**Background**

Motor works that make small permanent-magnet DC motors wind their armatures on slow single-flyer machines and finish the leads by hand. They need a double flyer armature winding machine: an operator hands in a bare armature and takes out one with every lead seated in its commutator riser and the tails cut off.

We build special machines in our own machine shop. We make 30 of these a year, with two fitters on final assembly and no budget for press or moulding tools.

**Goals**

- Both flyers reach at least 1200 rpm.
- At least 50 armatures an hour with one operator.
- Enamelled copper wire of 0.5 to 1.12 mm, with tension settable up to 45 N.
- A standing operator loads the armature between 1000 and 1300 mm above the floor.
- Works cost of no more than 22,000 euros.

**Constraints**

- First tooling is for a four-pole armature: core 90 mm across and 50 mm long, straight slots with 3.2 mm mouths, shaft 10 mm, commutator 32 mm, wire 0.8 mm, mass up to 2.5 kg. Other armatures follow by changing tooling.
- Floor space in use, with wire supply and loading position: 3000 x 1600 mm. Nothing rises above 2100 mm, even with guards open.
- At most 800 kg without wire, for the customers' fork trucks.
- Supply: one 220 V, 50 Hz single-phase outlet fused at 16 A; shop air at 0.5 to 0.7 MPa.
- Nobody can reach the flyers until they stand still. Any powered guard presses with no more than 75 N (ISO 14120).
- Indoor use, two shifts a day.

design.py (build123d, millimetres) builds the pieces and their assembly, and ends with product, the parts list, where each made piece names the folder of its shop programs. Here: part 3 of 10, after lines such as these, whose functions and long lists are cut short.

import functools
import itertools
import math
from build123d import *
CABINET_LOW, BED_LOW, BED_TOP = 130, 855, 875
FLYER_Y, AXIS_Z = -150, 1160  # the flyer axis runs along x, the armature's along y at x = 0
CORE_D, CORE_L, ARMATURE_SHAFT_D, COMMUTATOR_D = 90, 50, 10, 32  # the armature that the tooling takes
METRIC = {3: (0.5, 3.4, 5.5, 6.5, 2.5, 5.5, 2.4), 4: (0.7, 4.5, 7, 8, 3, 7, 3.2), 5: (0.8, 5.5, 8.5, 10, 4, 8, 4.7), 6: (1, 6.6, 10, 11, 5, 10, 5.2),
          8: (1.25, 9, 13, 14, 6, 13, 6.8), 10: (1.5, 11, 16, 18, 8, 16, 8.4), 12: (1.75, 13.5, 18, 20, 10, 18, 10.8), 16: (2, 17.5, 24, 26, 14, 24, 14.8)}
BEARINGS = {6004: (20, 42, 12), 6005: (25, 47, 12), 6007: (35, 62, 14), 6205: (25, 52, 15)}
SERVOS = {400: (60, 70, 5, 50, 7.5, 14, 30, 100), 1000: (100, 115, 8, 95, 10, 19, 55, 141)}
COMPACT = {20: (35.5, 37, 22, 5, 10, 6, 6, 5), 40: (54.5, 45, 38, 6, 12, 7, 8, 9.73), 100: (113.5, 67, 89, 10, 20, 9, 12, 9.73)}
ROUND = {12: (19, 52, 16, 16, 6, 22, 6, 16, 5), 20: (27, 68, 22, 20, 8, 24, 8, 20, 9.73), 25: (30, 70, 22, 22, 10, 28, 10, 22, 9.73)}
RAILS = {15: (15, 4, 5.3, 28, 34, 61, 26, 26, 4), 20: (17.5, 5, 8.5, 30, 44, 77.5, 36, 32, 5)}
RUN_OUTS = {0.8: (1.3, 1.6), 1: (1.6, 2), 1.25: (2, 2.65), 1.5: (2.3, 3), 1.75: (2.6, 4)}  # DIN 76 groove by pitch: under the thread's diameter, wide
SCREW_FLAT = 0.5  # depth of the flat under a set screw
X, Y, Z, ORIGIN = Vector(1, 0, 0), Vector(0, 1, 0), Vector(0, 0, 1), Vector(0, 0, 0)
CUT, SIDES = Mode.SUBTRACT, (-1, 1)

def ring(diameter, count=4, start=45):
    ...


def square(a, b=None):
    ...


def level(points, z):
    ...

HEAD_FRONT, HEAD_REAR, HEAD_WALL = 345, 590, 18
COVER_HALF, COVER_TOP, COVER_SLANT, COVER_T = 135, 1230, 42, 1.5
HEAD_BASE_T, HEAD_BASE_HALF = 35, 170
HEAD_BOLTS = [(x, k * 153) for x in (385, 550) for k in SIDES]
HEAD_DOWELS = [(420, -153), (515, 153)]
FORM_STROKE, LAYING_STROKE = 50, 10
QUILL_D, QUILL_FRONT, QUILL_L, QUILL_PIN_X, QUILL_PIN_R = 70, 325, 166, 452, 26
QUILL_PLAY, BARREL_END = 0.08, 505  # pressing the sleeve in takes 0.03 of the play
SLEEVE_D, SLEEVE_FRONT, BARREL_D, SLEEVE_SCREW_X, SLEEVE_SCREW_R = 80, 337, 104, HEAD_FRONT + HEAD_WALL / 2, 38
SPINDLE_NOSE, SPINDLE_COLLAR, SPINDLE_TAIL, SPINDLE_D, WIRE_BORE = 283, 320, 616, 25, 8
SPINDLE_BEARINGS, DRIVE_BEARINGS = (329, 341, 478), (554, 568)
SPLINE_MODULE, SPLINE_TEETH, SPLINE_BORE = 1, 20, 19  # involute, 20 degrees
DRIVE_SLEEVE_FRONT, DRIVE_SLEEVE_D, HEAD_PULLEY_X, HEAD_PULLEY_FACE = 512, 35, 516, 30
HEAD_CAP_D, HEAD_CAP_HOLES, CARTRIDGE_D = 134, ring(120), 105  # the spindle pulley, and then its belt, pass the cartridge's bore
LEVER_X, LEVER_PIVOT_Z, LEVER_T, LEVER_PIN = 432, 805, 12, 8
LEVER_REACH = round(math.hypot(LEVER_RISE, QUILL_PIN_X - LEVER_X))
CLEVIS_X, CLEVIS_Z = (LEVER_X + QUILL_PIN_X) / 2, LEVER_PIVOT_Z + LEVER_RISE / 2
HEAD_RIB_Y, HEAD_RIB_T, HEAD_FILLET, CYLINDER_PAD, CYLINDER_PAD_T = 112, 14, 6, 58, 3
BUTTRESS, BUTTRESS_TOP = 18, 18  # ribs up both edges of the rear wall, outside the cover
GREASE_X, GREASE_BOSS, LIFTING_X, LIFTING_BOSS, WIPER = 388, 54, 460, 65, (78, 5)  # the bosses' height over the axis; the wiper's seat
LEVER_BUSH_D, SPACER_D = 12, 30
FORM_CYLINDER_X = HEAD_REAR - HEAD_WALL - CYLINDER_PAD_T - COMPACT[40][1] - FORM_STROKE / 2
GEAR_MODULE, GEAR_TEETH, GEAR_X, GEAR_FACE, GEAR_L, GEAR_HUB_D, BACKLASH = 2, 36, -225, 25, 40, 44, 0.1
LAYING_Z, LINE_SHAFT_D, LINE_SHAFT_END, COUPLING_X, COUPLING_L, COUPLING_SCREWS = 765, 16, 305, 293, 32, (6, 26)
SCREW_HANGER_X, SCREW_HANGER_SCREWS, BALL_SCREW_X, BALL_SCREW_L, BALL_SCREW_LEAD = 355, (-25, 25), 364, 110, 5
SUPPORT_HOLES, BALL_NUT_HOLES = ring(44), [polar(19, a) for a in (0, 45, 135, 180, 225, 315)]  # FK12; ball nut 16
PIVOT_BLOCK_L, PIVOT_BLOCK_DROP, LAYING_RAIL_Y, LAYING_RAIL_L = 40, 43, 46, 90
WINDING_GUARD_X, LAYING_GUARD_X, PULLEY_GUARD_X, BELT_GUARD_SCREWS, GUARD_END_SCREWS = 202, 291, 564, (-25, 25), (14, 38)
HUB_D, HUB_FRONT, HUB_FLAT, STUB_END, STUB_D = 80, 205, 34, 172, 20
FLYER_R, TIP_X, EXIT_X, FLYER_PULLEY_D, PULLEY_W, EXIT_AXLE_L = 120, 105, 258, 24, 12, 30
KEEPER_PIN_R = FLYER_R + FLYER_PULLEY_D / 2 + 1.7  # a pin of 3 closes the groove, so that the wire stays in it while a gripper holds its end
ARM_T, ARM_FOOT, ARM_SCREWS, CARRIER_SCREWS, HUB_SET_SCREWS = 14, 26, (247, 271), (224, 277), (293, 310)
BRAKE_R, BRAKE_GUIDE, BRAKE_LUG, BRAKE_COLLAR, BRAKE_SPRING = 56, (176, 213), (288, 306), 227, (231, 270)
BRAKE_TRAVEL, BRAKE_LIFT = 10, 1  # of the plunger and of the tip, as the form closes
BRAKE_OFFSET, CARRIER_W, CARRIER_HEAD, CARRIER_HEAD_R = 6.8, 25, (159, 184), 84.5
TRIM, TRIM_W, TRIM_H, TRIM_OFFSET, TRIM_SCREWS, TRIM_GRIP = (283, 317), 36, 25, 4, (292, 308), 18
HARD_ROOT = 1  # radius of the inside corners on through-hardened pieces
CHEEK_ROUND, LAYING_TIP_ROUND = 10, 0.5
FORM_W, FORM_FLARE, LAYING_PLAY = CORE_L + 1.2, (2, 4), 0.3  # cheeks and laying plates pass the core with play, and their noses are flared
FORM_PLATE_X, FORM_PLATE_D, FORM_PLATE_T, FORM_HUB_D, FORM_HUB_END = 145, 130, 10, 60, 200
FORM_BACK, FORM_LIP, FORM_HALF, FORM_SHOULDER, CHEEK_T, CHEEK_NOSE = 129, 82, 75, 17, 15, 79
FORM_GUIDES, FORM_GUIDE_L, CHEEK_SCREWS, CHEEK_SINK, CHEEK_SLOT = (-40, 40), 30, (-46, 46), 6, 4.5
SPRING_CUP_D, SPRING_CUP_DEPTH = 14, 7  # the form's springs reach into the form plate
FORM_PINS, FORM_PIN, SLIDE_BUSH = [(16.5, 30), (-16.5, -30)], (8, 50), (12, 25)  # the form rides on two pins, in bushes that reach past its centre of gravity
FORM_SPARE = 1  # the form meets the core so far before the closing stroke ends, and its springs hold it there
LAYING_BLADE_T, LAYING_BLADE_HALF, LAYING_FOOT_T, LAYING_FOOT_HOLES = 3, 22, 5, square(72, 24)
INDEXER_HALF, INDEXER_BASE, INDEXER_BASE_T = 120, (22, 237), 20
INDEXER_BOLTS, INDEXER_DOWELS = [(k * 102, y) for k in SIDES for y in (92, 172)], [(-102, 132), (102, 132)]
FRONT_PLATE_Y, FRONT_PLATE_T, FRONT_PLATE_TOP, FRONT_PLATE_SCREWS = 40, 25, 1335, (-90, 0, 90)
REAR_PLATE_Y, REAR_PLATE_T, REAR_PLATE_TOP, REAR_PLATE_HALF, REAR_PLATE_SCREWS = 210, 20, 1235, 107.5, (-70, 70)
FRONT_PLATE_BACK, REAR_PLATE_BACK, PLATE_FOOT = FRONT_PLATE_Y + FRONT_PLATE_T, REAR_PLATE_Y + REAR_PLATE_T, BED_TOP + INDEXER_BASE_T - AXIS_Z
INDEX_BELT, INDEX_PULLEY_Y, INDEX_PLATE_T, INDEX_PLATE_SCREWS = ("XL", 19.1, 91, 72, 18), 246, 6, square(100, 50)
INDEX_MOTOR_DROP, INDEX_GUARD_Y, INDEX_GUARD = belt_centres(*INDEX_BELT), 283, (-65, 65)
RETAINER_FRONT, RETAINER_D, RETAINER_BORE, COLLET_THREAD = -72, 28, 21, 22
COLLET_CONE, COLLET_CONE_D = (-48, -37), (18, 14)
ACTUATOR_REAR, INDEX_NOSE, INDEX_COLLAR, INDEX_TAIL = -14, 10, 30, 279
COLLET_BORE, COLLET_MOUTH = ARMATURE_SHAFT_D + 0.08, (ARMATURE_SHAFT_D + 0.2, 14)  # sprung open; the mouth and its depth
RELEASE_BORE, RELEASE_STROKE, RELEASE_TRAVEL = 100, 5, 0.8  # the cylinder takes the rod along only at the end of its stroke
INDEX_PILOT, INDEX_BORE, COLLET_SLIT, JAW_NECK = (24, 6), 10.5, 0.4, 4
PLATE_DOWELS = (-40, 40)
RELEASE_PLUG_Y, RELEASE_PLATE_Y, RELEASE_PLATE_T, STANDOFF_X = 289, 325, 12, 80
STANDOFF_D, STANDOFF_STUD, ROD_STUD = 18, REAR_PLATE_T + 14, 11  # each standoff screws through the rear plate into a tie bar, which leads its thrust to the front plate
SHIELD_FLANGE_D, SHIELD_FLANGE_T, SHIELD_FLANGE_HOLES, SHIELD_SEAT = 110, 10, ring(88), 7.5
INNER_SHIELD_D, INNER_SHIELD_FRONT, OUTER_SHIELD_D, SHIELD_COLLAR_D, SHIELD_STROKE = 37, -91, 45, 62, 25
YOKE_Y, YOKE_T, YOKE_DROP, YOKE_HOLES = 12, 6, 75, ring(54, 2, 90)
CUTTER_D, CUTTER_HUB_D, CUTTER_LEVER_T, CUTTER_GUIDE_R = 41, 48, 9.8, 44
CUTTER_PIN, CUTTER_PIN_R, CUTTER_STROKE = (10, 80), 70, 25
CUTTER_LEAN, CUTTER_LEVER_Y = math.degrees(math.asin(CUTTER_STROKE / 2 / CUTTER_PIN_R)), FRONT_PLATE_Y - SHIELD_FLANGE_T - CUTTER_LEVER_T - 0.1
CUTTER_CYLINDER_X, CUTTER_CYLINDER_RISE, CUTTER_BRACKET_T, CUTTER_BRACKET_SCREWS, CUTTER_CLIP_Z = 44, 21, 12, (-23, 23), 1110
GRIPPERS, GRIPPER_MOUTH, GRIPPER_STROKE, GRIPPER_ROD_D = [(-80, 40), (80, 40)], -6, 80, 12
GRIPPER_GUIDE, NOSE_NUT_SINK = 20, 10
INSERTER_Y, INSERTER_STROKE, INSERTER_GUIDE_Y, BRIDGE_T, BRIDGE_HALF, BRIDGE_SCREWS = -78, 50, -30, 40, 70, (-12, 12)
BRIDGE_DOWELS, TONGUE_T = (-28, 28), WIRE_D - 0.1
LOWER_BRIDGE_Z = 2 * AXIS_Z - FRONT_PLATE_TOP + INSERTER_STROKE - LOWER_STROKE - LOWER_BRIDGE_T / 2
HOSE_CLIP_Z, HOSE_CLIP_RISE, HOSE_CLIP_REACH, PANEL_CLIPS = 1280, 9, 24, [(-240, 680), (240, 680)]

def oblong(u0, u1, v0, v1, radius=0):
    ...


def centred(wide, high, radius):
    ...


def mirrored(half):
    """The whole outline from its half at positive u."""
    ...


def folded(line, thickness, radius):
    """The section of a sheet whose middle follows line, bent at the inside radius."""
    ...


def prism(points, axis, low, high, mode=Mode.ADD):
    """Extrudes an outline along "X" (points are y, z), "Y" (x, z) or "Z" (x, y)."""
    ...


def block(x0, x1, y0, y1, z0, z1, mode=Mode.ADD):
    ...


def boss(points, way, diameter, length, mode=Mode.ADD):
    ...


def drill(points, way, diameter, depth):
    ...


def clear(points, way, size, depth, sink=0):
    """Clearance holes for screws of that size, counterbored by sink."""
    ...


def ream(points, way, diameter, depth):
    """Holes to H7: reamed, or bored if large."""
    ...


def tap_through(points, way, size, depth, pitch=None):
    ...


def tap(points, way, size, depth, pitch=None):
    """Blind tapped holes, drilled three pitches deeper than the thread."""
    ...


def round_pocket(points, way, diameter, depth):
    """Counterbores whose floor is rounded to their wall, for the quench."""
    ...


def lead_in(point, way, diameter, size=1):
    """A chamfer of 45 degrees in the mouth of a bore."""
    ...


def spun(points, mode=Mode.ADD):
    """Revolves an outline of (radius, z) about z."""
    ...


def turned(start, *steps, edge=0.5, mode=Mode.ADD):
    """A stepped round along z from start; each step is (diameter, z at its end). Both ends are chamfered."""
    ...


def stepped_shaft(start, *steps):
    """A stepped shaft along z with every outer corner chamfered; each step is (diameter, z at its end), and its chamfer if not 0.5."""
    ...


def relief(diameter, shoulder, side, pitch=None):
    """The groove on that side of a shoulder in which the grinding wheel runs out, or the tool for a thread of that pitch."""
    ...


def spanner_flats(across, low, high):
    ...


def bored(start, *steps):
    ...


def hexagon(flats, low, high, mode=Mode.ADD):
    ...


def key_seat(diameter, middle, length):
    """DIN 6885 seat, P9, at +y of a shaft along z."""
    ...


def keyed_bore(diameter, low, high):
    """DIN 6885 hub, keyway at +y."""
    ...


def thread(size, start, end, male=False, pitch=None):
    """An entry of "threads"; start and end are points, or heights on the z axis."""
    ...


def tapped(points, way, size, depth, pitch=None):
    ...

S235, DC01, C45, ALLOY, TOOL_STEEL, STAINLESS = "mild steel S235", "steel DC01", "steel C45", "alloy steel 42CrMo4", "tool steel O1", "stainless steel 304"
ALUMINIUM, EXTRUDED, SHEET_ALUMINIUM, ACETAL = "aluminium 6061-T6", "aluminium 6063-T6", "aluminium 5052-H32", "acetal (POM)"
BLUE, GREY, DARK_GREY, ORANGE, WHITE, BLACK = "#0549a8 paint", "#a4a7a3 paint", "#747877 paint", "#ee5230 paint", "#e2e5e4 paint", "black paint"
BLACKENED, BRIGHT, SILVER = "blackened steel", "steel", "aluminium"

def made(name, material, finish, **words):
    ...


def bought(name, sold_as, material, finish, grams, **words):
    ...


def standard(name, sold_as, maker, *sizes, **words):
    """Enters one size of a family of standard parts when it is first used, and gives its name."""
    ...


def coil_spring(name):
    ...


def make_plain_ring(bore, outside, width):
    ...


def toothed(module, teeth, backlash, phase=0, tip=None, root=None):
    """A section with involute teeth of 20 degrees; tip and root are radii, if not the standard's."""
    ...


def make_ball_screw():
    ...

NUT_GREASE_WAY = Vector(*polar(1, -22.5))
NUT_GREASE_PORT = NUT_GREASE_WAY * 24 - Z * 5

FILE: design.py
def make_ball_nut():
    with BuildPart() as p:
        turned(-10, (48, 0), (28, 40))
        block(-24, 24, -20, 20, -10, 40, Mode.INTERSECT)
        bored(-10, (16, 40))
        clear(level(BALL_NUT_HOLES, -10), Z, 5, 10)
        drill([NUT_GREASE_PORT], -NUT_GREASE_WAY, 6, 7)
        drill([NUT_GREASE_PORT], -NUT_GREASE_WAY, 3, 24)
    return p.part


def ball_screw(side):
    sold_as, hand = f"ball screw and nut 16 x {BALL_SCREW_LEAD}, {HAND[side]} hand, thread {BALL_SCREW_L} long", HAND[side].capitalize()
    return (standard(f"{hand} ball screw", sold_as, make_ball_screw, material="bearing steel", finish=BRIGHT, grams=205, threads=[thread(12, -36, -22, True, 1)]),
            standard(f"{hand} ball nut", sold_as, make_ball_nut, material="bearing steel", finish=BRIGHT, grams=220, threads=tapped([NUT_GREASE_PORT], -NUT_GREASE_WAY, 6, 7)))


@made("Pivot block", C45, BLACKENED)
def make_pivot_block():
    """Rides under two carriages on the ball nut, whose axis is x, and carries the lever's pivot."""
    top, half = BED_LOW - RAILS[15][3] - LAYING_Z, PIVOT_BLOCK_L / 2
    with BuildPart() as p:
        prism(mirrored([(24, -PIVOT_BLOCK_DROP, 2), (24, top - 12, 5.5), (66, top - 12), (66, top)]), "X", -half, half)
        ream([(-half, 0, 0)], X, 28, PIVOT_BLOCK_L)  # nut housing 16
        lead_in((-half, 0, 0), X, 28, 0.5)
        tap([(-half, u, v) for u, v in BALL_NUT_HOLES], X, 5, 12)
        prism(oblong(-LEVER_T / 2 - 0.1, LEVER_T / 2 + 0.1, 20, top + LEVER_T, LEVER_T / 2 + 0.1), "X", -half, half, CUT)
        ream([(0, -25, LEVER_PIVOT_Z - LAYING_Z)], Y, LEVER_PIN, 50)
        clear([(u, k * LAYING_RAIL_Y + v, top) for k in SIDES for u, v in square(26)], -Z, 4, 12)
    return p.part


# ---- Flyer head
def cover_line(inset):
    """Half the cover's section, inset from its outside: offset from the axis, height over the axis."""
    y, z, ease = COVER_HALF - inset, COVER_TOP - AXIS_Z - inset, inset * math.tan(math.pi / 8)
    return [(y, BED_TOP + HEAD_BASE_T - AXIS_Z), (y, COVER_TOP - AXIS_Z - COVER_SLANT - ease), (COVER_HALF - COVER_SLANT - ease, z)]


HEAD_L, HEAD_FOOT, BARREL_L = HEAD_REAR - HEAD_FRONT, BED_TOP - AXIS_Z, BARREL_END - HEAD_FRONT
CYLINDER_SEAT = HEAD_L - HEAD_WALL - CYLINDER_PAD_T
FORM_CYLINDER_SCREWS = [(HEAD_L, y, CLEVIS_Z - AXIS_Z + z) for y, z in square(COMPACT[40][2])]


def head_casting(stock=0):
    """The housing as cast, with stock on the faces that are machined; x runs along the flyer axis from the front wall's outer face."""
    deck, wall, back = HEAD_FOOT + HEAD_BASE_T, cover_line(COVER_T), HEAD_L - HEAD_WALL
    with BuildPart() as p:
        prism(oblong(-10, HEAD_L + 10, -HEAD_BASE_HALF, HEAD_BASE_HALF, 8), "Z", HEAD_FOOT - stock, deck)
        for x in (0, back):
            prism(mirrored([wall[0], (*wall[1], 20), (*wall[2], 20)]), "X", x, x + HEAD_WALL)
        boss([ORIGIN], X, BARREL_D, BARREL_L)
        on_walls = [edge for x in (HEAD_WALL, back) for edge in p.edges().filter_by_position(Axis.X, x - 0.1, x + 0.1)]
        fillet([edge for edge in on_walls if edge.is_closed or edge.center().Z < deck + 0.1], HEAD_FILLET)
        for side in SIDES:  # ribs tie the walls together
            rib = [(HEAD_WALL, deck), (HEAD_WALL, -90), (70, deck + 35, 20), (HEAD_L - 70, deck + 35, 20), (back, -90), (back, deck)]
            prism(rib, "Y", side * HEAD_RIB_Y - HEAD_RIB_T / 2, side * HEAD_RIB_Y + HEAD_RIB_T / 2)
            buttress = [(HEAD_L, deck), (HEAD_L + 10, deck), (HEAD_L + BUTTRESS, BUTTRESS_TOP - BUTTRESS, 15), (HEAD_L, BUTTRESS_TOP)]
            prism(buttress, "Y", *sorted((side * (wall[0][0] - HEAD_RIB_T), side * wall[0][0])))
        prism([(HEAD_WALL, -HEAD_RIB_Y), (BARREL_L - 5, -45), (BARREL_L - 5, 45), (HEAD_WALL, HEAD_RIB_Y)], "Z", -HEAD_RIB_T / 2, HEAD_RIB_T / 2)  # webs carry the barrel
        boss([(GREASE_X - HEAD_FRONT, 0, 0)], Z, 18, GREASE_BOSS)
        boss([(LIFTING_X - HEAD_FRONT, 0, 0)], Z, 28, LIFTING_BOSS)
        prism([(y, CLEVIS_Z - AXIS_Z + z, r) for y, z, r in centred(CYLINDER_PAD, CYLINDER_PAD, 6)], "X", CYLINDER_SEAT - stock, back)
        if stock:
            boss([ORIGIN], -X, BARREL_D, stock)
            boss([(HEAD_L, 0, 0)], X, HEAD_CAP_D, stock)
        drill([(x - HEAD_FRONT, y, deck) for x, y in HEAD_BOLTS], -Z, 22, 13)  # recesses for screw heads
        drill(FORM_CYLINDER_SCREWS, -X, 13, 7)
        drill([(-stock, 0, 0)], X, SLEEVE_D - 2 * stock, BARREL_L + stock)
        drill([(HEAD_L + stock, 0, 0)], -X, CARTRIDGE_D - 2 * stock, HEAD_WALL + stock)
        prism(oblong(26, 140, -15, 15, 15), "Z", -BARREL_D / 2 - 1, 0, CUT)  # for the lever
        prism(oblong(55, CYLINDER_SEAT, -85, 85, 12), "Z", HEAD_FOOT - stock, deck + HEAD_FILLET, CUT)  # for lever, belt and hoses
    return p.part


@made("Head housing", "cast iron", DARK_GREY)
def make_head_housing():
    deck, wall = HEAD_FOOT + HEAD_BASE_T, cover_line(COVER_T)
    with BuildPart() as p:
        add(head_casting())
        ream([ORIGIN], X, SLEEVE_D, BARREL_L)
        ream([(HEAD_L, 0, 0)], -X, CARTRIDGE_D, HEAD_WALL)
        tap_through([(HEAD_L, y, z) for y, z in HEAD_CAP_HOLES], -X, 6, HEAD_WALL)
        clear(FORM_CYLINDER_SCREWS, -X, 6, HEAD_L - CYLINDER_SEAT)
        clear([(x - HEAD_FRONT, y, deck) for x, y in HEAD_BOLTS], -Z, 12, HEAD_BASE_T)
        ream([(x - HEAD_FRONT, y, HEAD_FOOT) for x, y in HEAD_DOWELS], Z, 8, HEAD_BASE_T)
        for side in SIDES:
            tap([(x, side * wall[0][0], wall[0][1] + 12) for x in (HEAD_WALL / 2, HEAD_L - HEAD_WALL / 2)], Y * -side, 5, 12)
        tap_through([(GREASE_X - HEAD_FRONT, 0, GREASE_BOSS)], -Z, 6, GREASE_BOSS - SLEEVE_D / 2 + 1)
        tap_through([(SLEEVE_SCREW_X - HEAD_FRONT, 0, wall[2][1])], -Z, 6, wall[2][1] - SLEEVE_SCREW_R)
        tap([(LIFTING_X - HEAD_FRONT, 0, LIFTING_BOSS)], -Z, 8, 15)  # for an eye bolt
    return p.part


@made("Head cover", DC01, GREY)
def make_head_cover():
    length, line = HEAD_REAR - HEAD_FRONT, cover_line(COVER_T / 2)
    with BuildPart() as p:
        prism(folded(mirrored(line), COVER_T, 8), "X", 0, length)
        clear([(x, -COVER_HALF, line[0][1] + 12) for x in (HEAD_WALL / 2, length - HEAD_WALL / 2)], Y, 5, 2 * COVER_HALF)
    return p.part


SLEEVE_L = BARREL_END - SLEEVE_FRONT


@made("Quill sleeve", "bronze CuSn12", "#55504a paint")
def make_quill_sleeve():
    grease = GREASE_X - SLEEVE_FRONT
    with BuildPart() as p:
        turned(0, (88, HEAD_FRONT - SLEEVE_FRONT), (SLEEVE_D + 0.04, SLEEVE_L), edge=1)
        bored(0, WIPER, (QUILL_D, grease - 2.5), (QUILL_D + 2, grease + 2.5), (QUILL_D, SLEEVE_L))  # the grease groove ends at the lever's fork
        drill([(0, 0, grease)], Y, 4, SLEEVE_D)
        drill([(0, SLEEVE_SCREW_R, SLEEVE_SCREW_X - SLEEVE_FRONT)], Y, 6.5, SLEEVE_D)  # seat for the locking screw
        prism(oblong(-7, 7, 30, 146, 7), "Y", -SLEEVE_D, 0, CUT)
    return p.part


@bought("Quill wiper", "rod wiper 70 x 78 x 5, NBR in a steel case", "rubber NBR", "black rubber", 14)
def make_quill_wiper():
    with BuildPart() as p:
        spun([(WIPER[0] / 2, 0), (WIPER[0] / 2, WIPER[1]), (QUILL_D / 2 + 1, WIPER[1]), (QUILL_D / 2 - 0.2, -2), (QUILL_D / 2 + 0.8, -2), (QUILL_D / 2 + 2, 0)])
    return p.part


QUILL_SEATS = (0, SPINDLE_BEARINGS[1] + BEARINGS[6005][2] - QUILL_FRONT), (SPINDLE_BEARINGS[2] - QUILL_FRONT, QUILL_L)


@made("Quill", ALLOY, BRIGHT)
def make_quill():
    """It ends at the rear bearing, so that the spindle's lock nut stands clear for spanner and key."""
    seat, pin, (_, front), (rear, _) = BEARINGS[6005][1], QUILL_PIN_X - QUILL_FRONT, *QUILL_SEATS
    with BuildPart() as p:
        turned(0, (QUILL_D - QUILL_PLAY, QUILL_L), edge=1.5)
        bored(0, (seat, front), (42, front + 1), (34, rear - 1), (42, rear), (seat, QUILL_L))  # housing seats 6005; the steps clear the inner rings
        lead_in(ORIGIN, Z, seat)
        lead_in((0, 0, QUILL_L), -Z, seat)
        prism(oblong(-LEVER_T / 2 - 0.1, LEVER_T / 2 + 0.1, pin - 22, pin + 22, LEVER_T / 2 + 0.1), "Y", -QUILL_D, 0, CUT)
        for side in SIDES:  # flat-bottomed starts for the pin's hole
            drill([(side * QUILL_D / 2, -QUILL_PIN_R, pin)], X * -side, 10, QUILL_D / 2 - 16)
        ream([(-16, -QUILL_PIN_R, pin)], X, LEVER_PIN, 32)
    return p.part


def bearing_spacer(length):
    """Stands between the inner rings, so that the lock nut does not load the balls."""
    with BuildPart() as p:
        turned(0, (SPACER_D, length), edge=0.3)
        bored(0, (SPINDLE_D + 0.2, length))
    return p.part


@made("Spindle spacer", S235, BRIGHT)
def make_spindle_spacer():
    return bearing_spacer(QUILL_SEATS[1][0] - QUILL_SEATS[0][1])


def spline_hole():
    return toothed(SPLINE_MODULE, SPLINE_TEETH, 0, tip=SPLINE_MODULE * (SPLINE_TEETH / 2 + 1.2), root=SPLINE_BORE / 2)


SPINDLE_L, SPLINE_START, HOB_RUN_OUT = SPINDLE_TAIL - SPINDLE_NOSE, DRIVE_SLEEVE_FRONT + 4 - SPINDLE_NOSE, 11
SPINDLE_SEATS = [(a - SPINDLE_NOSE, b - SPINDLE_NOSE) for a, b in ((SPINDLE_BEARINGS[0], SPINDLE_BEARINGS[1] + 17), (SPINDLE_BEARINGS[2] - 5, SPINDLE_BEARINGS[2] + 11))]


@made("Flyer spindle", ALLOY, BRIGHT, threads=[thread(SPINDLE_D, SPINDLE_SEATS[1][1] + 3, SPLINE_START - HOB_RUN_OUT, True, 1.5)])
def make_flyer_spindle():
    collar, (front, rear) = SPINDLE_COLLAR - SPINDLE_NOSE, SPINDLE_SEATS
    with BuildPart() as p:
        stepped_shaft(0, (SPINDLE_D, collar, 1), (31, front[0]), (SPINDLE_D, front[1]), (SPINDLE_D - 0.4, rear[0]), (SPINDLE_D, SPLINE_START - HOB_RUN_OUT, 1.2), (17, SPLINE_START + 1))  # shaft seats 6005, k5
        relief(SPINDLE_D, collar, -1)
        relief(SPINDLE_D, front[0], 1)
        relief(SPINDLE_D, rear[1], 1, 1.5)
        extrude(Pos(0, 0, SPLINE_START) * toothed(SPLINE_MODULE, SPLINE_TEETH, BACKLASH), amount=SPINDLE_L - SPLINE_START)
        bored(0, (WIRE_BORE, SPINDLE_L))
        key_seat(SPINDLE_D, collar / 2, 25)
        block(-8, 8, -SPINDLE_D, SCREW_FLAT - SPINDLE_D / 2, HUB_SET_SCREWS[0] - 5 - SPINDLE_NOSE, HUB_SET_SCREWS[1] + 5 - SPINDLE_NOSE, CUT)
    return p.part


@bought("Wire eyelet", "flanged ceramic eyelet 8 x 10, bore 4", "alumina", "#f0d8d8 plastic", 2)
def make_wire_eyelet():
    with BuildPart() as p:
        spun([(2, -8, 1), (WIRE_BORE / 2 - 0.03, -8), (WIRE_BORE / 2 - 0.03, 0), (6.5, 0), (6.5, 2.5, 1), (2, 2.5, 2)])
    return p.part


DRIVE_SEAT = HEAD_PULLEY_X - DRIVE_SLEEVE_FRONT, DRIVE_BEARINGS[1] + BEARINGS[6007][2] - 1 - DRIVE_SLEEVE_FRONT
DRIVE_SLEEVE_L, DRIVE_KEY = DRIVE_SEAT[1] + 16, 20


@made("Drive sleeve", ALLOY, BRIGHT, threads=[thread(DRIVE_SLEEVE_D, DRIVE_SEAT[1] + 3, DRIVE_SLEEVE_L, True, 1.5)])
def make_drive_sleeve():
    with BuildPart() as p:
        stepped_shaft(0, (44, DRIVE_SEAT[0]), (DRIVE_SLEEVE_D, DRIVE_SLEEVE_L, 1.2))  # shaft seat 6007, k5
        relief(DRIVE_SLEEVE_D, DRIVE_SEAT[0], 1)
        relief(DRIVE_SLEEVE_D, DRIVE_SEAT[1], 1, 1.5)
        extrude(spline_hole(), amount=DRIVE_SLEEVE_L, mode=CUT)
        key_seat(DRIVE_SLEEVE_D, DRIVE_KEY, 25)
    return p.part


@made("Drive spacer", C45, BLACKENED)
def make_drive_spacer():
    """Between the spindle pulley and the bearings' inner rings."""
    return make_plain_ring(DRIVE_SLEEVE_D + 0.2, 43, DRIVE_BEARINGS[0] - HEAD_PULLEY_X - HEAD_PULLEY_FACE)


@made("Drive cartridge", C45, BLACKENED)
def make_drive_cartridge():
    """Comes out of the rear wall with its bearings, the drive sleeve and the pulley, and leaves the spindle's tail free for a new belt."""
    front, rear = DRIVE_BEARINGS[0] - HEAD_REAR, DRIVE_BEARINGS[1] + BEARINGS[6007][2] - HEAD_REAR
    with BuildPart() as p:
        turned(front - 6, (80, -HEAD_WALL), (CARTRIDGE_D - 0.03, 0), (HEAD_CAP_D, 7), edge=1)
        chamfer(p.edges().filter_by_position(Axis.Z, -HEAD_WALL, -HEAD_WALL).sort_by(SortBy.LENGTH)[-1], 1.5)
        bored(front - 6, (BEARINGS[6007][1], front - 2.15), (65, front), (BEARINGS[6007][1], rear), (54, 7))  # circlip groove, housing seat 6007
        lead_in((0, 0, front - 6), Z, BEARINGS[6007][1], 0.5)
        clear(level(HEAD_CAP_HOLES, 0), Z, 6, 7)
    return p.part


@bought("Drive circlip", "internal circlip DIN 472, 62 x 2", "spring steel", BLACKENED, 11, flexible=True)
def make_drive_circlip():
    with BuildPart() as p:
        spun(oblong(27.5, 32.45, 0, 2))
        block(0, 40, -6, 6, 0, 2, CUT)
    return p.part


@made("Form lever", ALLOY, BLACKENED)
def make_form_lever():
    """The pivot lies on z, the fork for the quill's pin along +y."""
    reach, r = LEVER_REACH, LEVER_PIN / 2 + 0.025
    with BuildPart() as p:
        prism(mirrored([(13, -13, 12), (17, reach / 2, 50), (11, reach + 9, 4)]), "Z", -LEVER_T / 2, LEVER_T / 2)
        ream([(0, 0, -LEVER_T / 2)], Z, LEVER_BUSH_D, LEVER_T)
        prism(oblong(-r, r, reach / 2 - 7, reach / 2 + 9, r), "Z", -LEVER_T / 2, LEVER_T / 2, CUT)
        prism(oblong(-r, r, reach - 7, reach + 20, r), "Z", -LEVER_T / 2, LEVER_T / 2, CUT)
    return p.part


@bought("Lever bush", "sintered bronze bush 8 x 12 x 12", "sintered bronze", "bronze", 5)
def make_lever_bush():
    return make_plain_ring(LEVER_PIN + 0.04, LEVER_BUSH_D, LEVER_T)

CLEVIS_L = FORM_CYLINDER_X - COMPACT[40][5] - CLEVIS_X


@made("Lever clevis", C45, BLACKENED, threads=[thread(COMPACT[40][6], CLEVIS_L + 2.65, CLEVIS_L + 12, True)])
def make_lever_clevis():
    with BuildPart() as p:
        stepped_shaft(-12, (28, CLEVIS_L - 15, 1), (16, CLEVIS_L), (COMPACT[40][6], CLEVIS_L + 12, 1))
        relief(COMPACT[40][6], CLEVIS_L, 1, 1.25)
        block(-14, 14, -LEVER_T / 2 - 0.2, LEVER_T / 2 + 0.2, -12, 23, CUT)
        ream([(0, -14, 0)], Y, LEVER_PIN, 28)
    return p.part


# ---- Flyer: z runs outward along the axis, the arm stands at +x
HUB_BORE_FLOOR = SPINDLE_NOSE - 1 - STUB_END


@made("Flyer hub", "aluminium 7075-T6", ORANGE)
def make_flyer_hub():
    length, front, exit_r = SPINDLE_COLLAR - STUB_END, HUB_FRONT - STUB_END, FLYER_PULLEY_D / 2 - 2
    with BuildPart() as p:
        turned(0, (STUB_D, 2 * BEARINGS[6004][2]), (26, front + 1))  # shaft seat 6004
        spun([(0, front), (HUB_D / 2, front, 6), (HUB_D / 2, length, 6), (0, length)])
        for side in SIDES:
            block(side * HUB_FLAT, side * HUB_D, -HUB_D, HUB_D, 0, length, CUT)
        keyed_bore(SPINDLE_D, HUB_BORE_FLOOR, length)
        bored(HUB_BORE_FLOOR, (33, HUB_BORE_FLOOR + 4))  # chip room for the broach
        lead_in((0, 0, length), -Z, SPINDLE_D, 0.5)
        bored(EXIT_X - STUB_END, (WIRE_BORE, length))
        prism(oblong(-PULLEY_W / 2 - 0.2, PULLEY_W / 2, front + 4, EXIT_X + 18 - STUB_END, PULLEY_W / 2 + 0.1), "X", -6, HUB_FLAT, CUT)  # the wire's way out
        axle = Vector(exit_r, PULLEY_W / 2, EXIT_X - STUB_END)
        ream([axle], -Y, 6, EXIT_AXLE_L)
        drill([axle - Y * EXIT_AXLE_L], -Y, METRIC[6][3], HUB_D)
        tap([axle], Y, 5, 10)
        tap([(HUB_FLAT, (PULLEY_W + ARM_T) / 2, x - STUB_END) for x in ARM_SCREWS], -X, 6, 16)
        tap([(-HUB_FLAT, -BRAKE_OFFSET, x - STUB_END) for x in CARRIER_SCREWS], X, 6, 15)
        tap([(HUB_FLAT, TRIM_OFFSET, x - STUB_END) for x in TRIM_SCREWS], -X, 6, 14)
        tap_through([(0, 0, x - STUB_END) for x in HUB_SET_SCREWS], -Y, 8, HUB_D / 2)
        tap([ORIGIN], Z, 6, 17)
    return p.part


@made("Flyer arm", "aluminium 7075-T6", ORANGE)
def make_flyer_arm():
    """Its tip pulley lies at z = 0."""
    knee, foot = HUB_FRONT + 2 - TIP_X, ARM_SCREWS[1] + 9 - TIP_X
    with BuildPart() as p:
        prism([(HUB_FLAT, knee), (HUB_FLAT, foot), (HUB_FLAT + ARM_FOOT, foot, 3), (HUB_FLAT + ARM_FOOT, knee + 26, 8), (FLYER_R + 10, knee + 10, 22),
               (FLYER_R + 10, 20, 12), (KEEPER_PIN_R + 4.3, 5, 6), (KEEPER_PIN_R + 4.3, -10, 9), (FLYER_R - 10, -10, 9), (FLYER_R - 10, knee - 10, 12)], "Y", 0, ARM_T)
        clear([(HUB_FLAT, ARM_T / 2, x - TIP_X) for x in ARM_SCREWS], X, 6, ARM_FOOT)
        ream([(KEEPER_PIN_R, 0, 0)], Y, 3, ARM_T)
        tap_through([(FLYER_R, 0, 0)], Y, 5, ARM_T)
    return p.part


def wire_pulley(diameter, bore):
    """Its screw clamps the bearing's inner ring, which stands proud of the rim."""
    r = diameter / 2
    with BuildPart() as p:
        half = [(bore / 2, PULLEY_W / 2), (5, PULLEY_W / 2), (5, 4.5), (r, 4.5), (r, 3)]
        spun([*half, (r - 2.5, 0, 0.8), *[(u, -z) for u, z in half[::-1]]])
    return p.part


@bought("Flyer pulley", "ceramic wire pulley 24 x 12 with ball bearing, bore 6", "alumina", "#2a2a2a plastic", 14)
def make_flyer_pulley():
    return wire_pulley(FLYER_PULLEY_D, 6.02)


@made("Brake carrier", C45, ORANGE)
def make_brake_carrier():
    """Its head is the flyer's counterweight; the brake's axis is z, in stations."""
    seat, crown, (front, back) = BRAKE_R - HUB_FLAT, BRAKE_R - CARRIER_HEAD_R, CARRIER_HEAD
    with BuildPart() as p:
        prism([(seat, BRAKE_GUIDE[0]), (seat, BRAKE_LUG[1]), (-11, BRAKE_LUG[1], 2), (-11, BRAKE_LUG[0], 2), (seat - 8, BRAKE_LUG[0], 5.5), (seat - 8, BRAKE_GUIDE[1], 5.5),
               (-9, BRAKE_GUIDE[1], 2), (-12, back + 8, 8), (crown, back, 5), (crown, front, 5), (-9, front, 2), (-9, BRAKE_GUIDE[0], 3.5)], "Y", -CARRIER_W / 2, CARRIER_W / 2)
        ream([(0, 0, BRAKE_GUIDE[1])], -Z, 10, BRAKE_GUIDE[1] - BRAKE_GUIDE[0])
        ream([(0, 0, BRAKE_LUG[1])], -Z, 14, BRAKE_LUG[1] - BRAKE_LUG[0])
        clear([(seat, 0, x) for x in CARRIER_SCREWS], -X, 6, 8)
    return p.part


@made("Trim weight", S235, ORANGE)
def make_trim_weight():
    """Stands on the hub behind the arm, with its seat on x = 0."""
    with BuildPart() as p:
        prism(oblong(-TRIM_W / 2, TRIM_W / 2, *TRIM, 4), "X", 0, TRIM_H)
        clear([(TRIM_H, 0, x) for x in TRIM_SCREWS], -X, 6, TRIM_H, TRIM_H - TRIM_GRIP)
    return p.part


BRAKE_TIP, TIP_PIN, PLUNGER_PIN = FORM_PLATE_X + FORM_PLATE_T, BRAKE_GUIDE[0] - BRAKE_LIFT - 1.5, BRAKE_LUG[0] - BRAKE_TRAVEL - 1.5


@made("Brake tip rod", "brass C360", BLACKENED)
def make_brake_tip_rod():
    """Presses the open form's plate with 48 N. When the plunger has backed off, the lift spring holds it clear against its pin."""
    with BuildPart() as p:
        turned(0, (9.92, BRAKE_COLLAR - BRAKE_TIP), (13.5, BRAKE_SPRING[0] - BRAKE_TIP), (8.4, BRAKE_SPRING[1] - 9 - BRAKE_TIP))
        ream([(0, -5, TIP_PIN - BRAKE_TIP)], Y, 3, 10)
    return p.part


@made("Brake plunger", ACETAL, "black plastic")
def make_brake_plunger():
    with BuildPart() as p:
        turned(-5, (8.4, 0), (13.9, HEAD_FRONT - BRAKE_SPRING[1]), edge=1)
        ream([(0, -7, PLUNGER_PIN - BRAKE_SPRING[1])], Y, 3, 14)
    return p.part


@made("Lift spring", "spring steel", BLACKENED)
def make_lift_spring():
    return coil_spring("Lift spring")


@made("Brake spring", "spring steel", BLACKENED)
def make_brake_spring():
    return coil_spring("Brake spring")


# ---- Winding form: z runs outward along the flyer axis, y is up
@made("Form plate", C45, BLACKENED)
def make_form_plate():
    seat, rear = STUB_END - FORM_PLATE_X, FORM_HUB_END - FORM_PLATE_X
    with BuildPart() as p:
        turned(0, (FORM_PLATE_D, FORM_PLATE_T), (FORM_HUB_D, rear), edge=1)
        bored(0, (42, seat - 1.85), (44.5, seat), (42, seat + 2 * BEARINGS[6004][2]), (37, rear))  # circlip groove, housing seat 6004
        lead_in(ORIGIN, Z, 42)
        drill([(0, y, 0) for y in FORM_GUIDES], Z, 10.5, FORM_PLATE_T)
        drill([(0, y, 0) for y in FORM_GUIDES], Z, SPRING_CUP_D, SPRING_CUP_DEPTH)
        ream(level(FORM_PINS, 0), Z, FORM_PIN[0], FORM_PLATE_T)
        clear(level(LAYING_FOOT_HOLES, 0), Z, 4, FORM_PLATE_T)
    return p.part


@bought("Form circlip", "internal circlip DIN 472, 42 x 1.75", "spring steel", BLACKENED, 5, flexible=True)
def make_form_circlip():
    with BuildPart() as p:
        spun(oblong(18.5, 22.2, 0, 1.75))
        block(0, 30, -4, 4, 0, 2, CUT)
    return p.part


@bought("Stub washer", "large washer DIN 440, 6.6 x 24 x 2", S235, "zinc steel", 6.5)
def make_stub_washer():
    return make_plain_ring(6.6, 24, 2)


def form_outline(nose, half):
    """The wedge over which the wire slides into the slots; the back lies on z = 0."""
    return mirrored([(FORM_HALF, 0, 2), (FORM_HALF, -FORM_SHOULDER, 14), (half, nose - FORM_BACK, 3)])


SPRING_SEAT_DEPTH = FORM_BACK + FORM_GUIDE_L - FORM_PLATE_X - FORM_PLATE_T
FORM_PIN_DEPTH = FORM_PIN[1] - FORM_PLATE_T - LAYING_FOOT_T + 1


@made("Winding form", TOOL_STEEL, "chrome")
def make_winding_form():
    with BuildPart() as p:
        prism(form_outline(FORM_LIP, 33), "X", -FORM_W / 2, FORM_W / 2)
        drill([(-FORM_W / 2, 0, FORM_STROKE - FORM_SPARE - FORM_BACK)], X, CORE_D, FORM_W)  # sits on the core
        ream(level(FORM_PINS, 0), -Z, SLIDE_BUSH[0], FORM_PIN_DEPTH)
        round_pocket([(0, y, 0) for y in FORM_GUIDES], -Z, 16, SPRING_SEAT_DEPTH)
        tap([(0, y, -SPRING_SEAT_DEPTH) for y in FORM_GUIDES], -Z, 8, 15)
        for side in SIDES:
            tap([(side * FORM_W / 2, y, -FORM_SHOULDER) for y in CHEEK_SCREWS], X * -side, 5, 13)
    return p.part


@bought("Slide bush", "oil-filled sintered bronze bush 8 x 12 x 25", "sintered bronze", "bronze", 11)
def make_slide_bush():
    return make_plain_ring(FORM_PIN[0] + 0.07, *SLIDE_BUSH)


CHEEK_FLARE = [(u * FORM_FLARE[0], CHEEK_NOSE - FORM_BACK + v * FORM_FLARE[1]) for u, v in ((1.5, -0.5), (-0.5, 1.5), (-0.5, -0.5))]


@made("Form cheek", TOOL_STEEL, "chrome")
def make_form_cheek():
    with BuildPart() as p:
        prism(mirrored([(FORM_HALF, 0), (FORM_HALF, -FORM_SHOULDER, 14), (29, CHEEK_NOSE - FORM_BACK, 14)]), "X", 0, CHEEK_T)
        fillet(p.faces().sort_by(Axis.X)[-1].edges().sort_by(Axis.Z)[:-1], CHEEK_ROUND)
        prism(centred(2 * CHEEK_SLOT, 2 * LAYING_BLADE_HALF + 1, HARD_ROOT), "Z", CHEEK_NOSE - FORM_BACK, 0, CUT)  # for the laying plate
        prism(CHEEK_FLARE, "Y", -FORM_HALF, FORM_HALF, CUT)
        screws = [(CHEEK_T, y, -FORM_SHOULDER) for y in CHEEK_SCREWS]
        round_pocket(screws, -X, METRIC[5][3] + HARD_ROOT, CHEEK_SINK)
        clear(screws, -X, 5, CHEEK_T)
    return p.part


LAYING_TIP = FORM_LIP + 1 - FORM_PLATE_X


@made("Laying plate", TOOL_STEEL, "chrome")
def make_laying_plate():
    """Stands on the form plate and pushes the end turns down as the form yields."""
    inner = FORM_W / 2 + LAYING_PLAY
    with BuildPart() as p:
        prism([(0, 0), (17, 0), (17, -LAYING_FOOT_T), (LAYING_BLADE_T, -LAYING_FOOT_T, HARD_ROOT), (LAYING_BLADE_T, LAYING_TIP, LAYING_TIP_ROUND),
               (LAYING_BLADE_T / 2, LAYING_TIP, LAYING_TIP_ROUND), (0, LAYING_TIP + FORM_FLARE[1], 3)], "Y", -LAYING_BLADE_HALF, LAYING_BLADE_HALF)
        tap_through([(x - inner, y, 0) for x, y in LAYING_FOOT_HOLES if x > 0], -Z, 4, LAYING_FOOT_T)
    return p.part


@made("Form spring", "spring steel", BRIGHT)
def make_form_spring():
    return coil_spring("Form spring")


# ---- Indexer: the plates have the spindle's axis on y, round pieces run along z toward the rear
@made("Indexer base", S235, "nickel")
def make_indexer_base():
    with BuildPart() as p:
        prism(oblong(-INDEXER_HALF, INDEXER_HALF, *INDEXER_BASE, 4), "Z", 0, INDEXER_BASE_T)
        clear(level(INDEXER_BOLTS, INDEXER_BASE_T), -Z, 10, INDEXER_BASE_T, 10)
        clear(level(plate_screws(), 0), Z, 10, INDEXER_BASE_T, 11)
        ream(level(INDEXER_DOWELS + plate_dowels(), 0), Z, 8, INDEXER_BASE_T)
    return p.part


def plate_screws():
    return [(x, FRONT_PLATE_Y + FRONT_PLATE_T / 2) for x in FRONT_PLATE_SCREWS] + [(x, REAR_PLATE_Y + REAR_PLATE_T / 2) for x in REAR_PLATE_SCREWS]


def plate_dowels():
    return [(x, y) for x in PLATE_DOWELS for y in (FRONT_PLATE_Y + FRONT_PLATE_T / 2, REAR_PLATE_Y + REAR_PLATE_T / 2)]


def plate_foot(thick, screws):
    tap([(x, thick / 2, PLATE_FOOT) for x in screws], Z, 10, 24)
    ream([(x, thick / 2, PLATE_FOOT) for x in PLATE_DOWELS], Z, 8, 16)


@made("Indexer front plate", S235, "nickel")
def make_indexer_front_plate():
    top, thick = FRONT_PLATE_TOP - AXIS_Z, FRONT_PLATE_T
    with BuildPart() as p:
        prism(mirrored([(INDEXER_HALF, PLATE_FOOT), (INDEXER_HALF, top - 30), (INDEXER_HALF - 30, top)]), "Y", 0, thick)
        ream([ORIGIN], Y, *BEARINGS[6205][1:])  # housing seat 6205
        lead_in(ORIGIN, Y, BEARINGS[6205][1])
        drill([ORIGIN], Y, 46, thick)
        tap([(x, 0, z) for x, z in SHIELD_FLANGE_HOLES], Y, 6, 16)
        ream([(x, 0, z) for x, z in GRIPPERS], Y, 20, thick)
        drill([(0, 0, -YOKE_DROP)], Y, 13, thick)
        clear([(x, 0, z - YOKE_DROP) for x, z in square(COMPACT[20][2])], Y, 5, thick, 12)
        plate_foot(thick, FRONT_PLATE_SCREWS)
        tap([(x, thick / 2, top) for x in BRIDGE_SCREWS], -Z, 10, 24)
        ream([(x, thick / 2, top) for x in BRIDGE_DOWELS], -Z, 6, 14)
        tap([(-INDEXER_HALF, thick / 2, HOSE_CLIP_Z - AXIS_Z)], X, 5, 12)
        tap([(INDEXER_HALF, thick / 2, CUTTER_CLIP_Z - AXIS_Z)], -X, 5, 12)
        clear([(side * STANDOFF_X, 0, 0) for side in SIDES], Y, 8, thick, 9)
        prism(oblong(-CUTTER_STROKE / 2 - 8, CUTTER_STROKE / 2 + 8, CUTTER_PIN_R - 8, CUTTER_PIN_R + 7, 7), "Y", 0, thick, CUT)
        clear([(CUTTER_CYLINDER_X - CUTTER_BRACKET_T / 2, 0, CUTTER_PIN_R + z) for z in CUTTER_BRACKET_SCREWS], Y, 5, thick, 12)
        clear([(x, 0, LOWER_BRIDGE_Z - AXIS_Z) for x in BRIDGE_SCREWS], Y, 10, thick)
        ream([(x, 0, LOWER_BRIDGE_Z - AXIS_Z) for x in BRIDGE_DOWELS], Y, 6, thick)
    return p.part


@made("Indexer rear plate", S235, "nickel")
def make_indexer_rear_plate():
    top, thick, motor = REAR_PLATE_TOP - AXIS_Z, REAR_PLATE_T, -round(INDEX_MOTOR_DROP)
    with BuildPart() as p:
        prism(mirrored([(REAR_PLATE_HALF, PLATE_FOOT), (REAR_PLATE_HALF, top, 15)]), "Y", 0, thick)
        ream([(0, thick, 0)], -Y, BEARINGS[6205][1], BEARINGS[6205][2] + 0.5)  # housing seat 6205, in which the outer ring floats
        lead_in((0, thick, 0), -Y, BEARINGS[6205][1])
        drill([ORIGIN], Y, 46, thick)
        drill([(x, 0, z) for x, z in GRIPPERS], Y, ROUND[20][2] + 0.5, thick)  # ISO 6432 mount: the cylinder finds its rod's line before its nut is tightened
        drill([(x, 0, z) for x, z in GRIPPERS], Y, 42, NOSE_NUT_SINK)
        prism(oblong(-38, 38, motor - 48, motor + 38, 8), "Y", 0, thick, CUT)
        tap_through([(x, 0, motor + z) for x, z in INDEX_PLATE_SCREWS], Y, 6, thick)
        clear([(side * STANDOFF_X, 0, 0) for side in SIDES], Y, 8, thick)
        plate_foot(thick, REAR_PLATE_SCREWS)
        tap([(x, thick / 2, top) for x in BELT_GUARD_SCREWS], -Z, 5, 10)
    return p.part


@made("Index motor plate", S235, BLACKENED)
def make_index_motor_plate():
    with BuildPart() as p:
        prism(oblong(-60, 60, -40, 40, 5), "Z", 0, INDEX_PLATE_T)
        ream([ORIGIN], Z, SERVOS[400][3], INDEX_PLATE_T)  # servo 60 input
        tap_through(level(ring(SERVOS[400][1]), 0), Z, 5, INDEX_PLATE_T)
        for x, y in INDEX_PLATE_SCREWS:
            prism(oblong(x - 3.3, x + 3.3, y - 7, y + 7, 3.3), "Z", 0, INDEX_PLATE_T, CUT)
    return p.part


INDEX_SEATS = [(a - INDEX_NOSE, b - INDEX_NOSE) for a, b in ((FRONT_PLATE_Y, FRONT_PLATE_Y + 20), (REAR_PLATE_Y, REAR_PLATE_BACK - 1))]


@made("Index spindle", ALLOY, BRIGHT, threads=[thread(COLLET_THREAD, 0, 12, True, 1), thread(SPINDLE_D, INDEX_SEATS[1][1] + 3, INDEX_PULLEY_Y - INDEX_NOSE, True, 1.5)])
def make_index_spindle():
    collar, tail, (front, rear) = INDEX_COLLAR - INDEX_NOSE, INDEX_TAIL - INDEX_NOSE, INDEX_SEATS
    with BuildPart() as p:
        stepped_shaft(0, (COLLET_THREAD, collar - INDEX_PILOT[1], 0.8), (INDEX_PILOT[0] - 0.02, collar), (31, front[0]),
                      (SPINDLE_D, front[1]), (SPINDLE_D - 0.4, rear[0]), (SPINDLE_D, INDEX_PULLEY_Y - INDEX_NOSE, 1.2), (20, tail))  # shaft seats 6205, k5
        relief(COLLET_THREAD, collar - INDEX_PILOT[1], -1, 1)
        relief(SPINDLE_D, front[0], 1)
        relief(SPINDLE_D, rear[1], 1, 1.5)
        bored(0, (INDEX_BORE, tail))
        key_seat(20, (INDEX_PULLEY_Y + INDEX_TAIL) / 2 - INDEX_NOSE, 25)
    return p.part


@made("Index spacer", S235, BRIGHT)
def make_index_spacer():
    return bearing_spacer(REAR_PLATE_BACK - FRONT_PLATE_Y - 2 * BEARINGS[6205][2])


RETAINER_L = INDEX_COLLAR - RETAINER_FRONT


@made("Collet retainer", ALLOY, BLACKENED, threads=[thread(COLLET_THREAD, 0, 10, pitch=1), thread(COLLET_THREAD, RETAINER_L - 7, RETAINER_L - 21, pitch=1)])
def make_collet_retainer():
    groove = COLLET_THREAD + 0.5
    with BuildPart() as p:
        turned(0, (RETAINER_D, RETAINER_L))
        bored(0, (COLLET_THREAD, 10), (groove, 13), (RETAINER_BORE, RETAINER_L - 24), (groove, RETAINER_L - 21), (COLLET_THREAD, RETAINER_L - 7), (INDEX_PILOT[0], RETAINER_L))
        spanner_flats(26, 20, 32)
    return p.part


COLLET_L = COLLET_CONE[1] - RETAINER_FRONT


@made("Collet", ALLOY, BRIGHT, threads=[thread(COLLET_THREAD, 2, 8, True, 1)])
def make_collet():
    """Left empty, its fingers close their slits and bear on each other, at about 550 MPa."""
    near, (mouth, deep) = COLLET_CONE[0] - RETAINER_FRONT, COLLET_MOUTH
    with BuildPart() as p:
        spun([(7, -3), (12, -3), (12, 0), (COLLET_THREAD / 2, 0), (COLLET_THREAD / 2, 7.2), (COLLET_THREAD / 2 - 0.8, 8), (6.5, 8), (6.5, near - 3),
              *collet_cone(near), (COLLET_BORE / 2, COLLET_L), (COLLET_BORE / 2, deep), (mouth / 2, deep), (mouth / 2, -1)])
        relief(COLLET_THREAD, 0, 1, 1)
        for axis in "XY":
            prism(collet_slit(), axis, -10, 10, CUT)
        drill(level(ring(18, 2, 0), -3), Z, 2.5, 2)  # for a pin spanner
    return p.part


def collet_cone(start):
    return [(COLLET_CONE_D[0] / 2, start), (COLLET_CONE_D[1] / 2, start + COLLET_CONE[1] - COLLET_CONE[0])]


def collet_slit():
    return oblong(-COLLET_SLIT / 2, COLLET_SLIT / 2, 10, COLLET_L + 1, 0.15)


ACTUATOR_L = ACTUATOR_REAR - COLLET_CONE[0]


@made("Collet actuator", ALLOY, BRIGHT, threads=[thread(8, ACTUATOR_L, ACTUATOR_L - 14)])
def make_collet_actuator():
    with BuildPart() as p:
        turned(0, (RETAINER_BORE - 0.05, ACTUATOR_L))
        spun([(0, 0), *collet_cone(0), (COLLET_CONE_D[1] / 2, ACTUATOR_L - 14), (0, ACTUATOR_L - 14)], CUT)
        tap_through([(0, 0, ACTUATOR_L)], -Z, 8, 14)
    return p.part


@bought("Disc spring stack", "20 disc springs DIN 2093 A, 20 x 10.2 x 1.1, ten nested pairs in series", "spring steel", BLACKENED, 40)
def make_disc_spring_stack():
    return make_plain_ring(10.2, 20, INDEX_NOSE - ACTUATOR_REAR)  # 26.5 long when free; 2300 N as fitted, 3000 N with the collet open


RELEASE_ROD_L = RELEASE_PLUG_Y - ACTUATOR_REAR


@made("Release rod", C45, BRIGHT, threads=[thread(8, -12, -2.65, True), thread(8, RELEASE_ROD_L + 2.65, RELEASE_ROD_L + 18, True)])
def make_release_rod():
    with BuildPart() as p:
        stepped_shaft(-12, (8, 0, 1), (10, RELEASE_ROD_L, 0), (8, RELEASE_ROD_L + 18, 1))
        relief(8, 0, -1, 1.25)
        relief(8, RELEASE_ROD_L, 1, 1.25)
    return p.part


@bought("Release nut", "hexagon nut with flange DIN 6923, M8, class 10", C45, BLACKENED, 7, threads=[thread(8, 0, 8)])
def make_release_nut():
    with BuildPart() as p:
        spun([(0, 0), (8.9, 0), (8.9, 1.2), (6, 2.4), (0, 2.4)])
        hexagon(METRIC[8][5], 0, 8)
        bored(0, (8, 8))
    return p.part


@made("Release plug", C45, BLACKENED, threads=[thread(26, 10, 20, pitch=1)])
def make_release_plug():
    """Its floor pulls the rod's nut while the spindle stands; with the collet shut it touches nothing that turns."""
    with BuildPart() as p:
        turned(-4, (35, 20))
        bored(-4, (12, 0), (22, 7), (26.5, 10), (26, 20))
        spanner_flats(32, -4, 6)
    return p.part


RELEASE_CAP_L = RELEASE_PLATE_Y + RELEASE_PLATE_T - COMPACT[RELEASE_BORE][5] - RELEASE_STROKE - RELEASE_PLUG_Y - 7


@made("Release cap", C45, BLACKENED, threads=[thread(26, 0, 12, True, 1), thread(12, RELEASE_CAP_L + 4, RELEASE_CAP_L + 17, True)])
def make_release_cap():
    with BuildPart() as p:
        stepped_shaft(0, (26, 14, 0.8), (35, RELEASE_CAP_L), (12, RELEASE_CAP_L + 17, 1.2))
        relief(26, 14, -1, 1)
        relief(12, RELEASE_CAP_L, 1, 1.75)
        bored(0, (19, 14))
        spanner_flats(32, RELEASE_CAP_L - 10, RELEASE_CAP_L)
    return p.part


def standoff(size, stud, diameter, length, depth, flats):
    """A bar that stands on z = 0 with a stud below, is tapped to that depth at its top, and has spanner flats between two heights."""
    with BuildPart() as p:
        stepped_shaft(-stud, (size, 0, 0.8), (diameter, length))
        relief(size, 0, -1, METRIC[size][0])
        tap([(0, 0, length)], -Z, size, depth)
        spanner_flats(diameter - 2, *flats)
    return p.part


def stud_thread(size, stud):
    return [thread(size, -stud, -RUN_OUTS[METRIC[size][0]][1], True)]


@made("Release standoff", C45, BLACKENED, threads=stud_thread(8, STANDOFF_STUD))
def make_release_standoff():
    return standoff(8, STANDOFF_STUD, STANDOFF_D, RELEASE_PLATE_Y - REAR_PLATE_BACK, 21, (53, 67))


@made("Indexer tie bar", C45, BLACKENED)
def make_indexer_tie_bar():
    length = REAR_PLATE_Y - FRONT_PLATE_BACK
    with BuildPart() as p:
        turned(0, (STANDOFF_D, length))
        tap([ORIGIN], Z, 8, 20)
        tap([(0, 0, length)], -Z, 8, 20)
    return p.part


@made("Release plate", S235, BLACKENED)
def make_release_plate():
    with BuildPart() as p:
        prism(mirrored([(57, -57, 11), (57, -22, 8), (STANDOFF_X + 12, -14, 8), (STANDOFF_X + 12, 14, 8), (57, 22, 8), (57, 57, 11)]), "Z", 0, RELEASE_PLATE_T)
        bored(0, (38, RELEASE_PLATE_T))
        clear(level(square(COMPACT[RELEASE_BORE][2]), 0), Z, COMPACT[RELEASE_BORE][3], RELEASE_PLATE_T)
        clear([(side * STANDOFF_X, 0, 0) for side in SIDES], Z, 8, RELEASE_PLATE_T)
    return p.part


@made("Shield flange", C45, "nickel")
def make_shield_flange():
    with BuildPart() as p:
        turned(0, (SHIELD_FLANGE_D, SHIELD_FLANGE_T), edge=1)
        bored(0, (INNER_SHIELD_D, SHIELD_SEAT), (COMMUTATOR_D + 1, SHIELD_FLANGE_T - 1), (46, SHIELD_FLANGE_T))  # the shield is pressed home on the step
        lead_in(ORIGIN, Z, INNER_SHIELD_D, 0.5)
        clear(level(SHIELD_FLANGE_HOLES, 0), Z, 6, SHIELD_FLANGE_T, 6.5)
        tap_through([(0, CUTTER_GUIDE_R, 0)], Z, 6, SHIELD_FLANGE_T)
    return p.part


@made("Inner shield", TOOL_STEEL, BRIGHT)
def make_inner_shield():
    """Hardened: the outer edges of its notches are the cutter's fixed blades."""
    length = FRONT_PLATE_Y - SHIELD_FLANGE_T + SHIELD_SEAT - INNER_SHIELD_FRONT
    with BuildPart() as p:
        turned(0, (INNER_SHIELD_D - 0.04, length - SHIELD_SEAT), (INNER_SHIELD_D + 0.04, length))
        bored(0, (COMMUTATOR_D + 1, length))
        prism(oblong(-2.5, 2.5, -3, 8, 2.5), "Y", -INNER_SHIELD_D, INNER_SHIELD_D, CUT)  # a notch for each flyer's lead
    return p.part


CUTTER_L = CUTTER_LEVER_Y + CUTTER_LEVER_T - INNER_SHIELD_FRONT
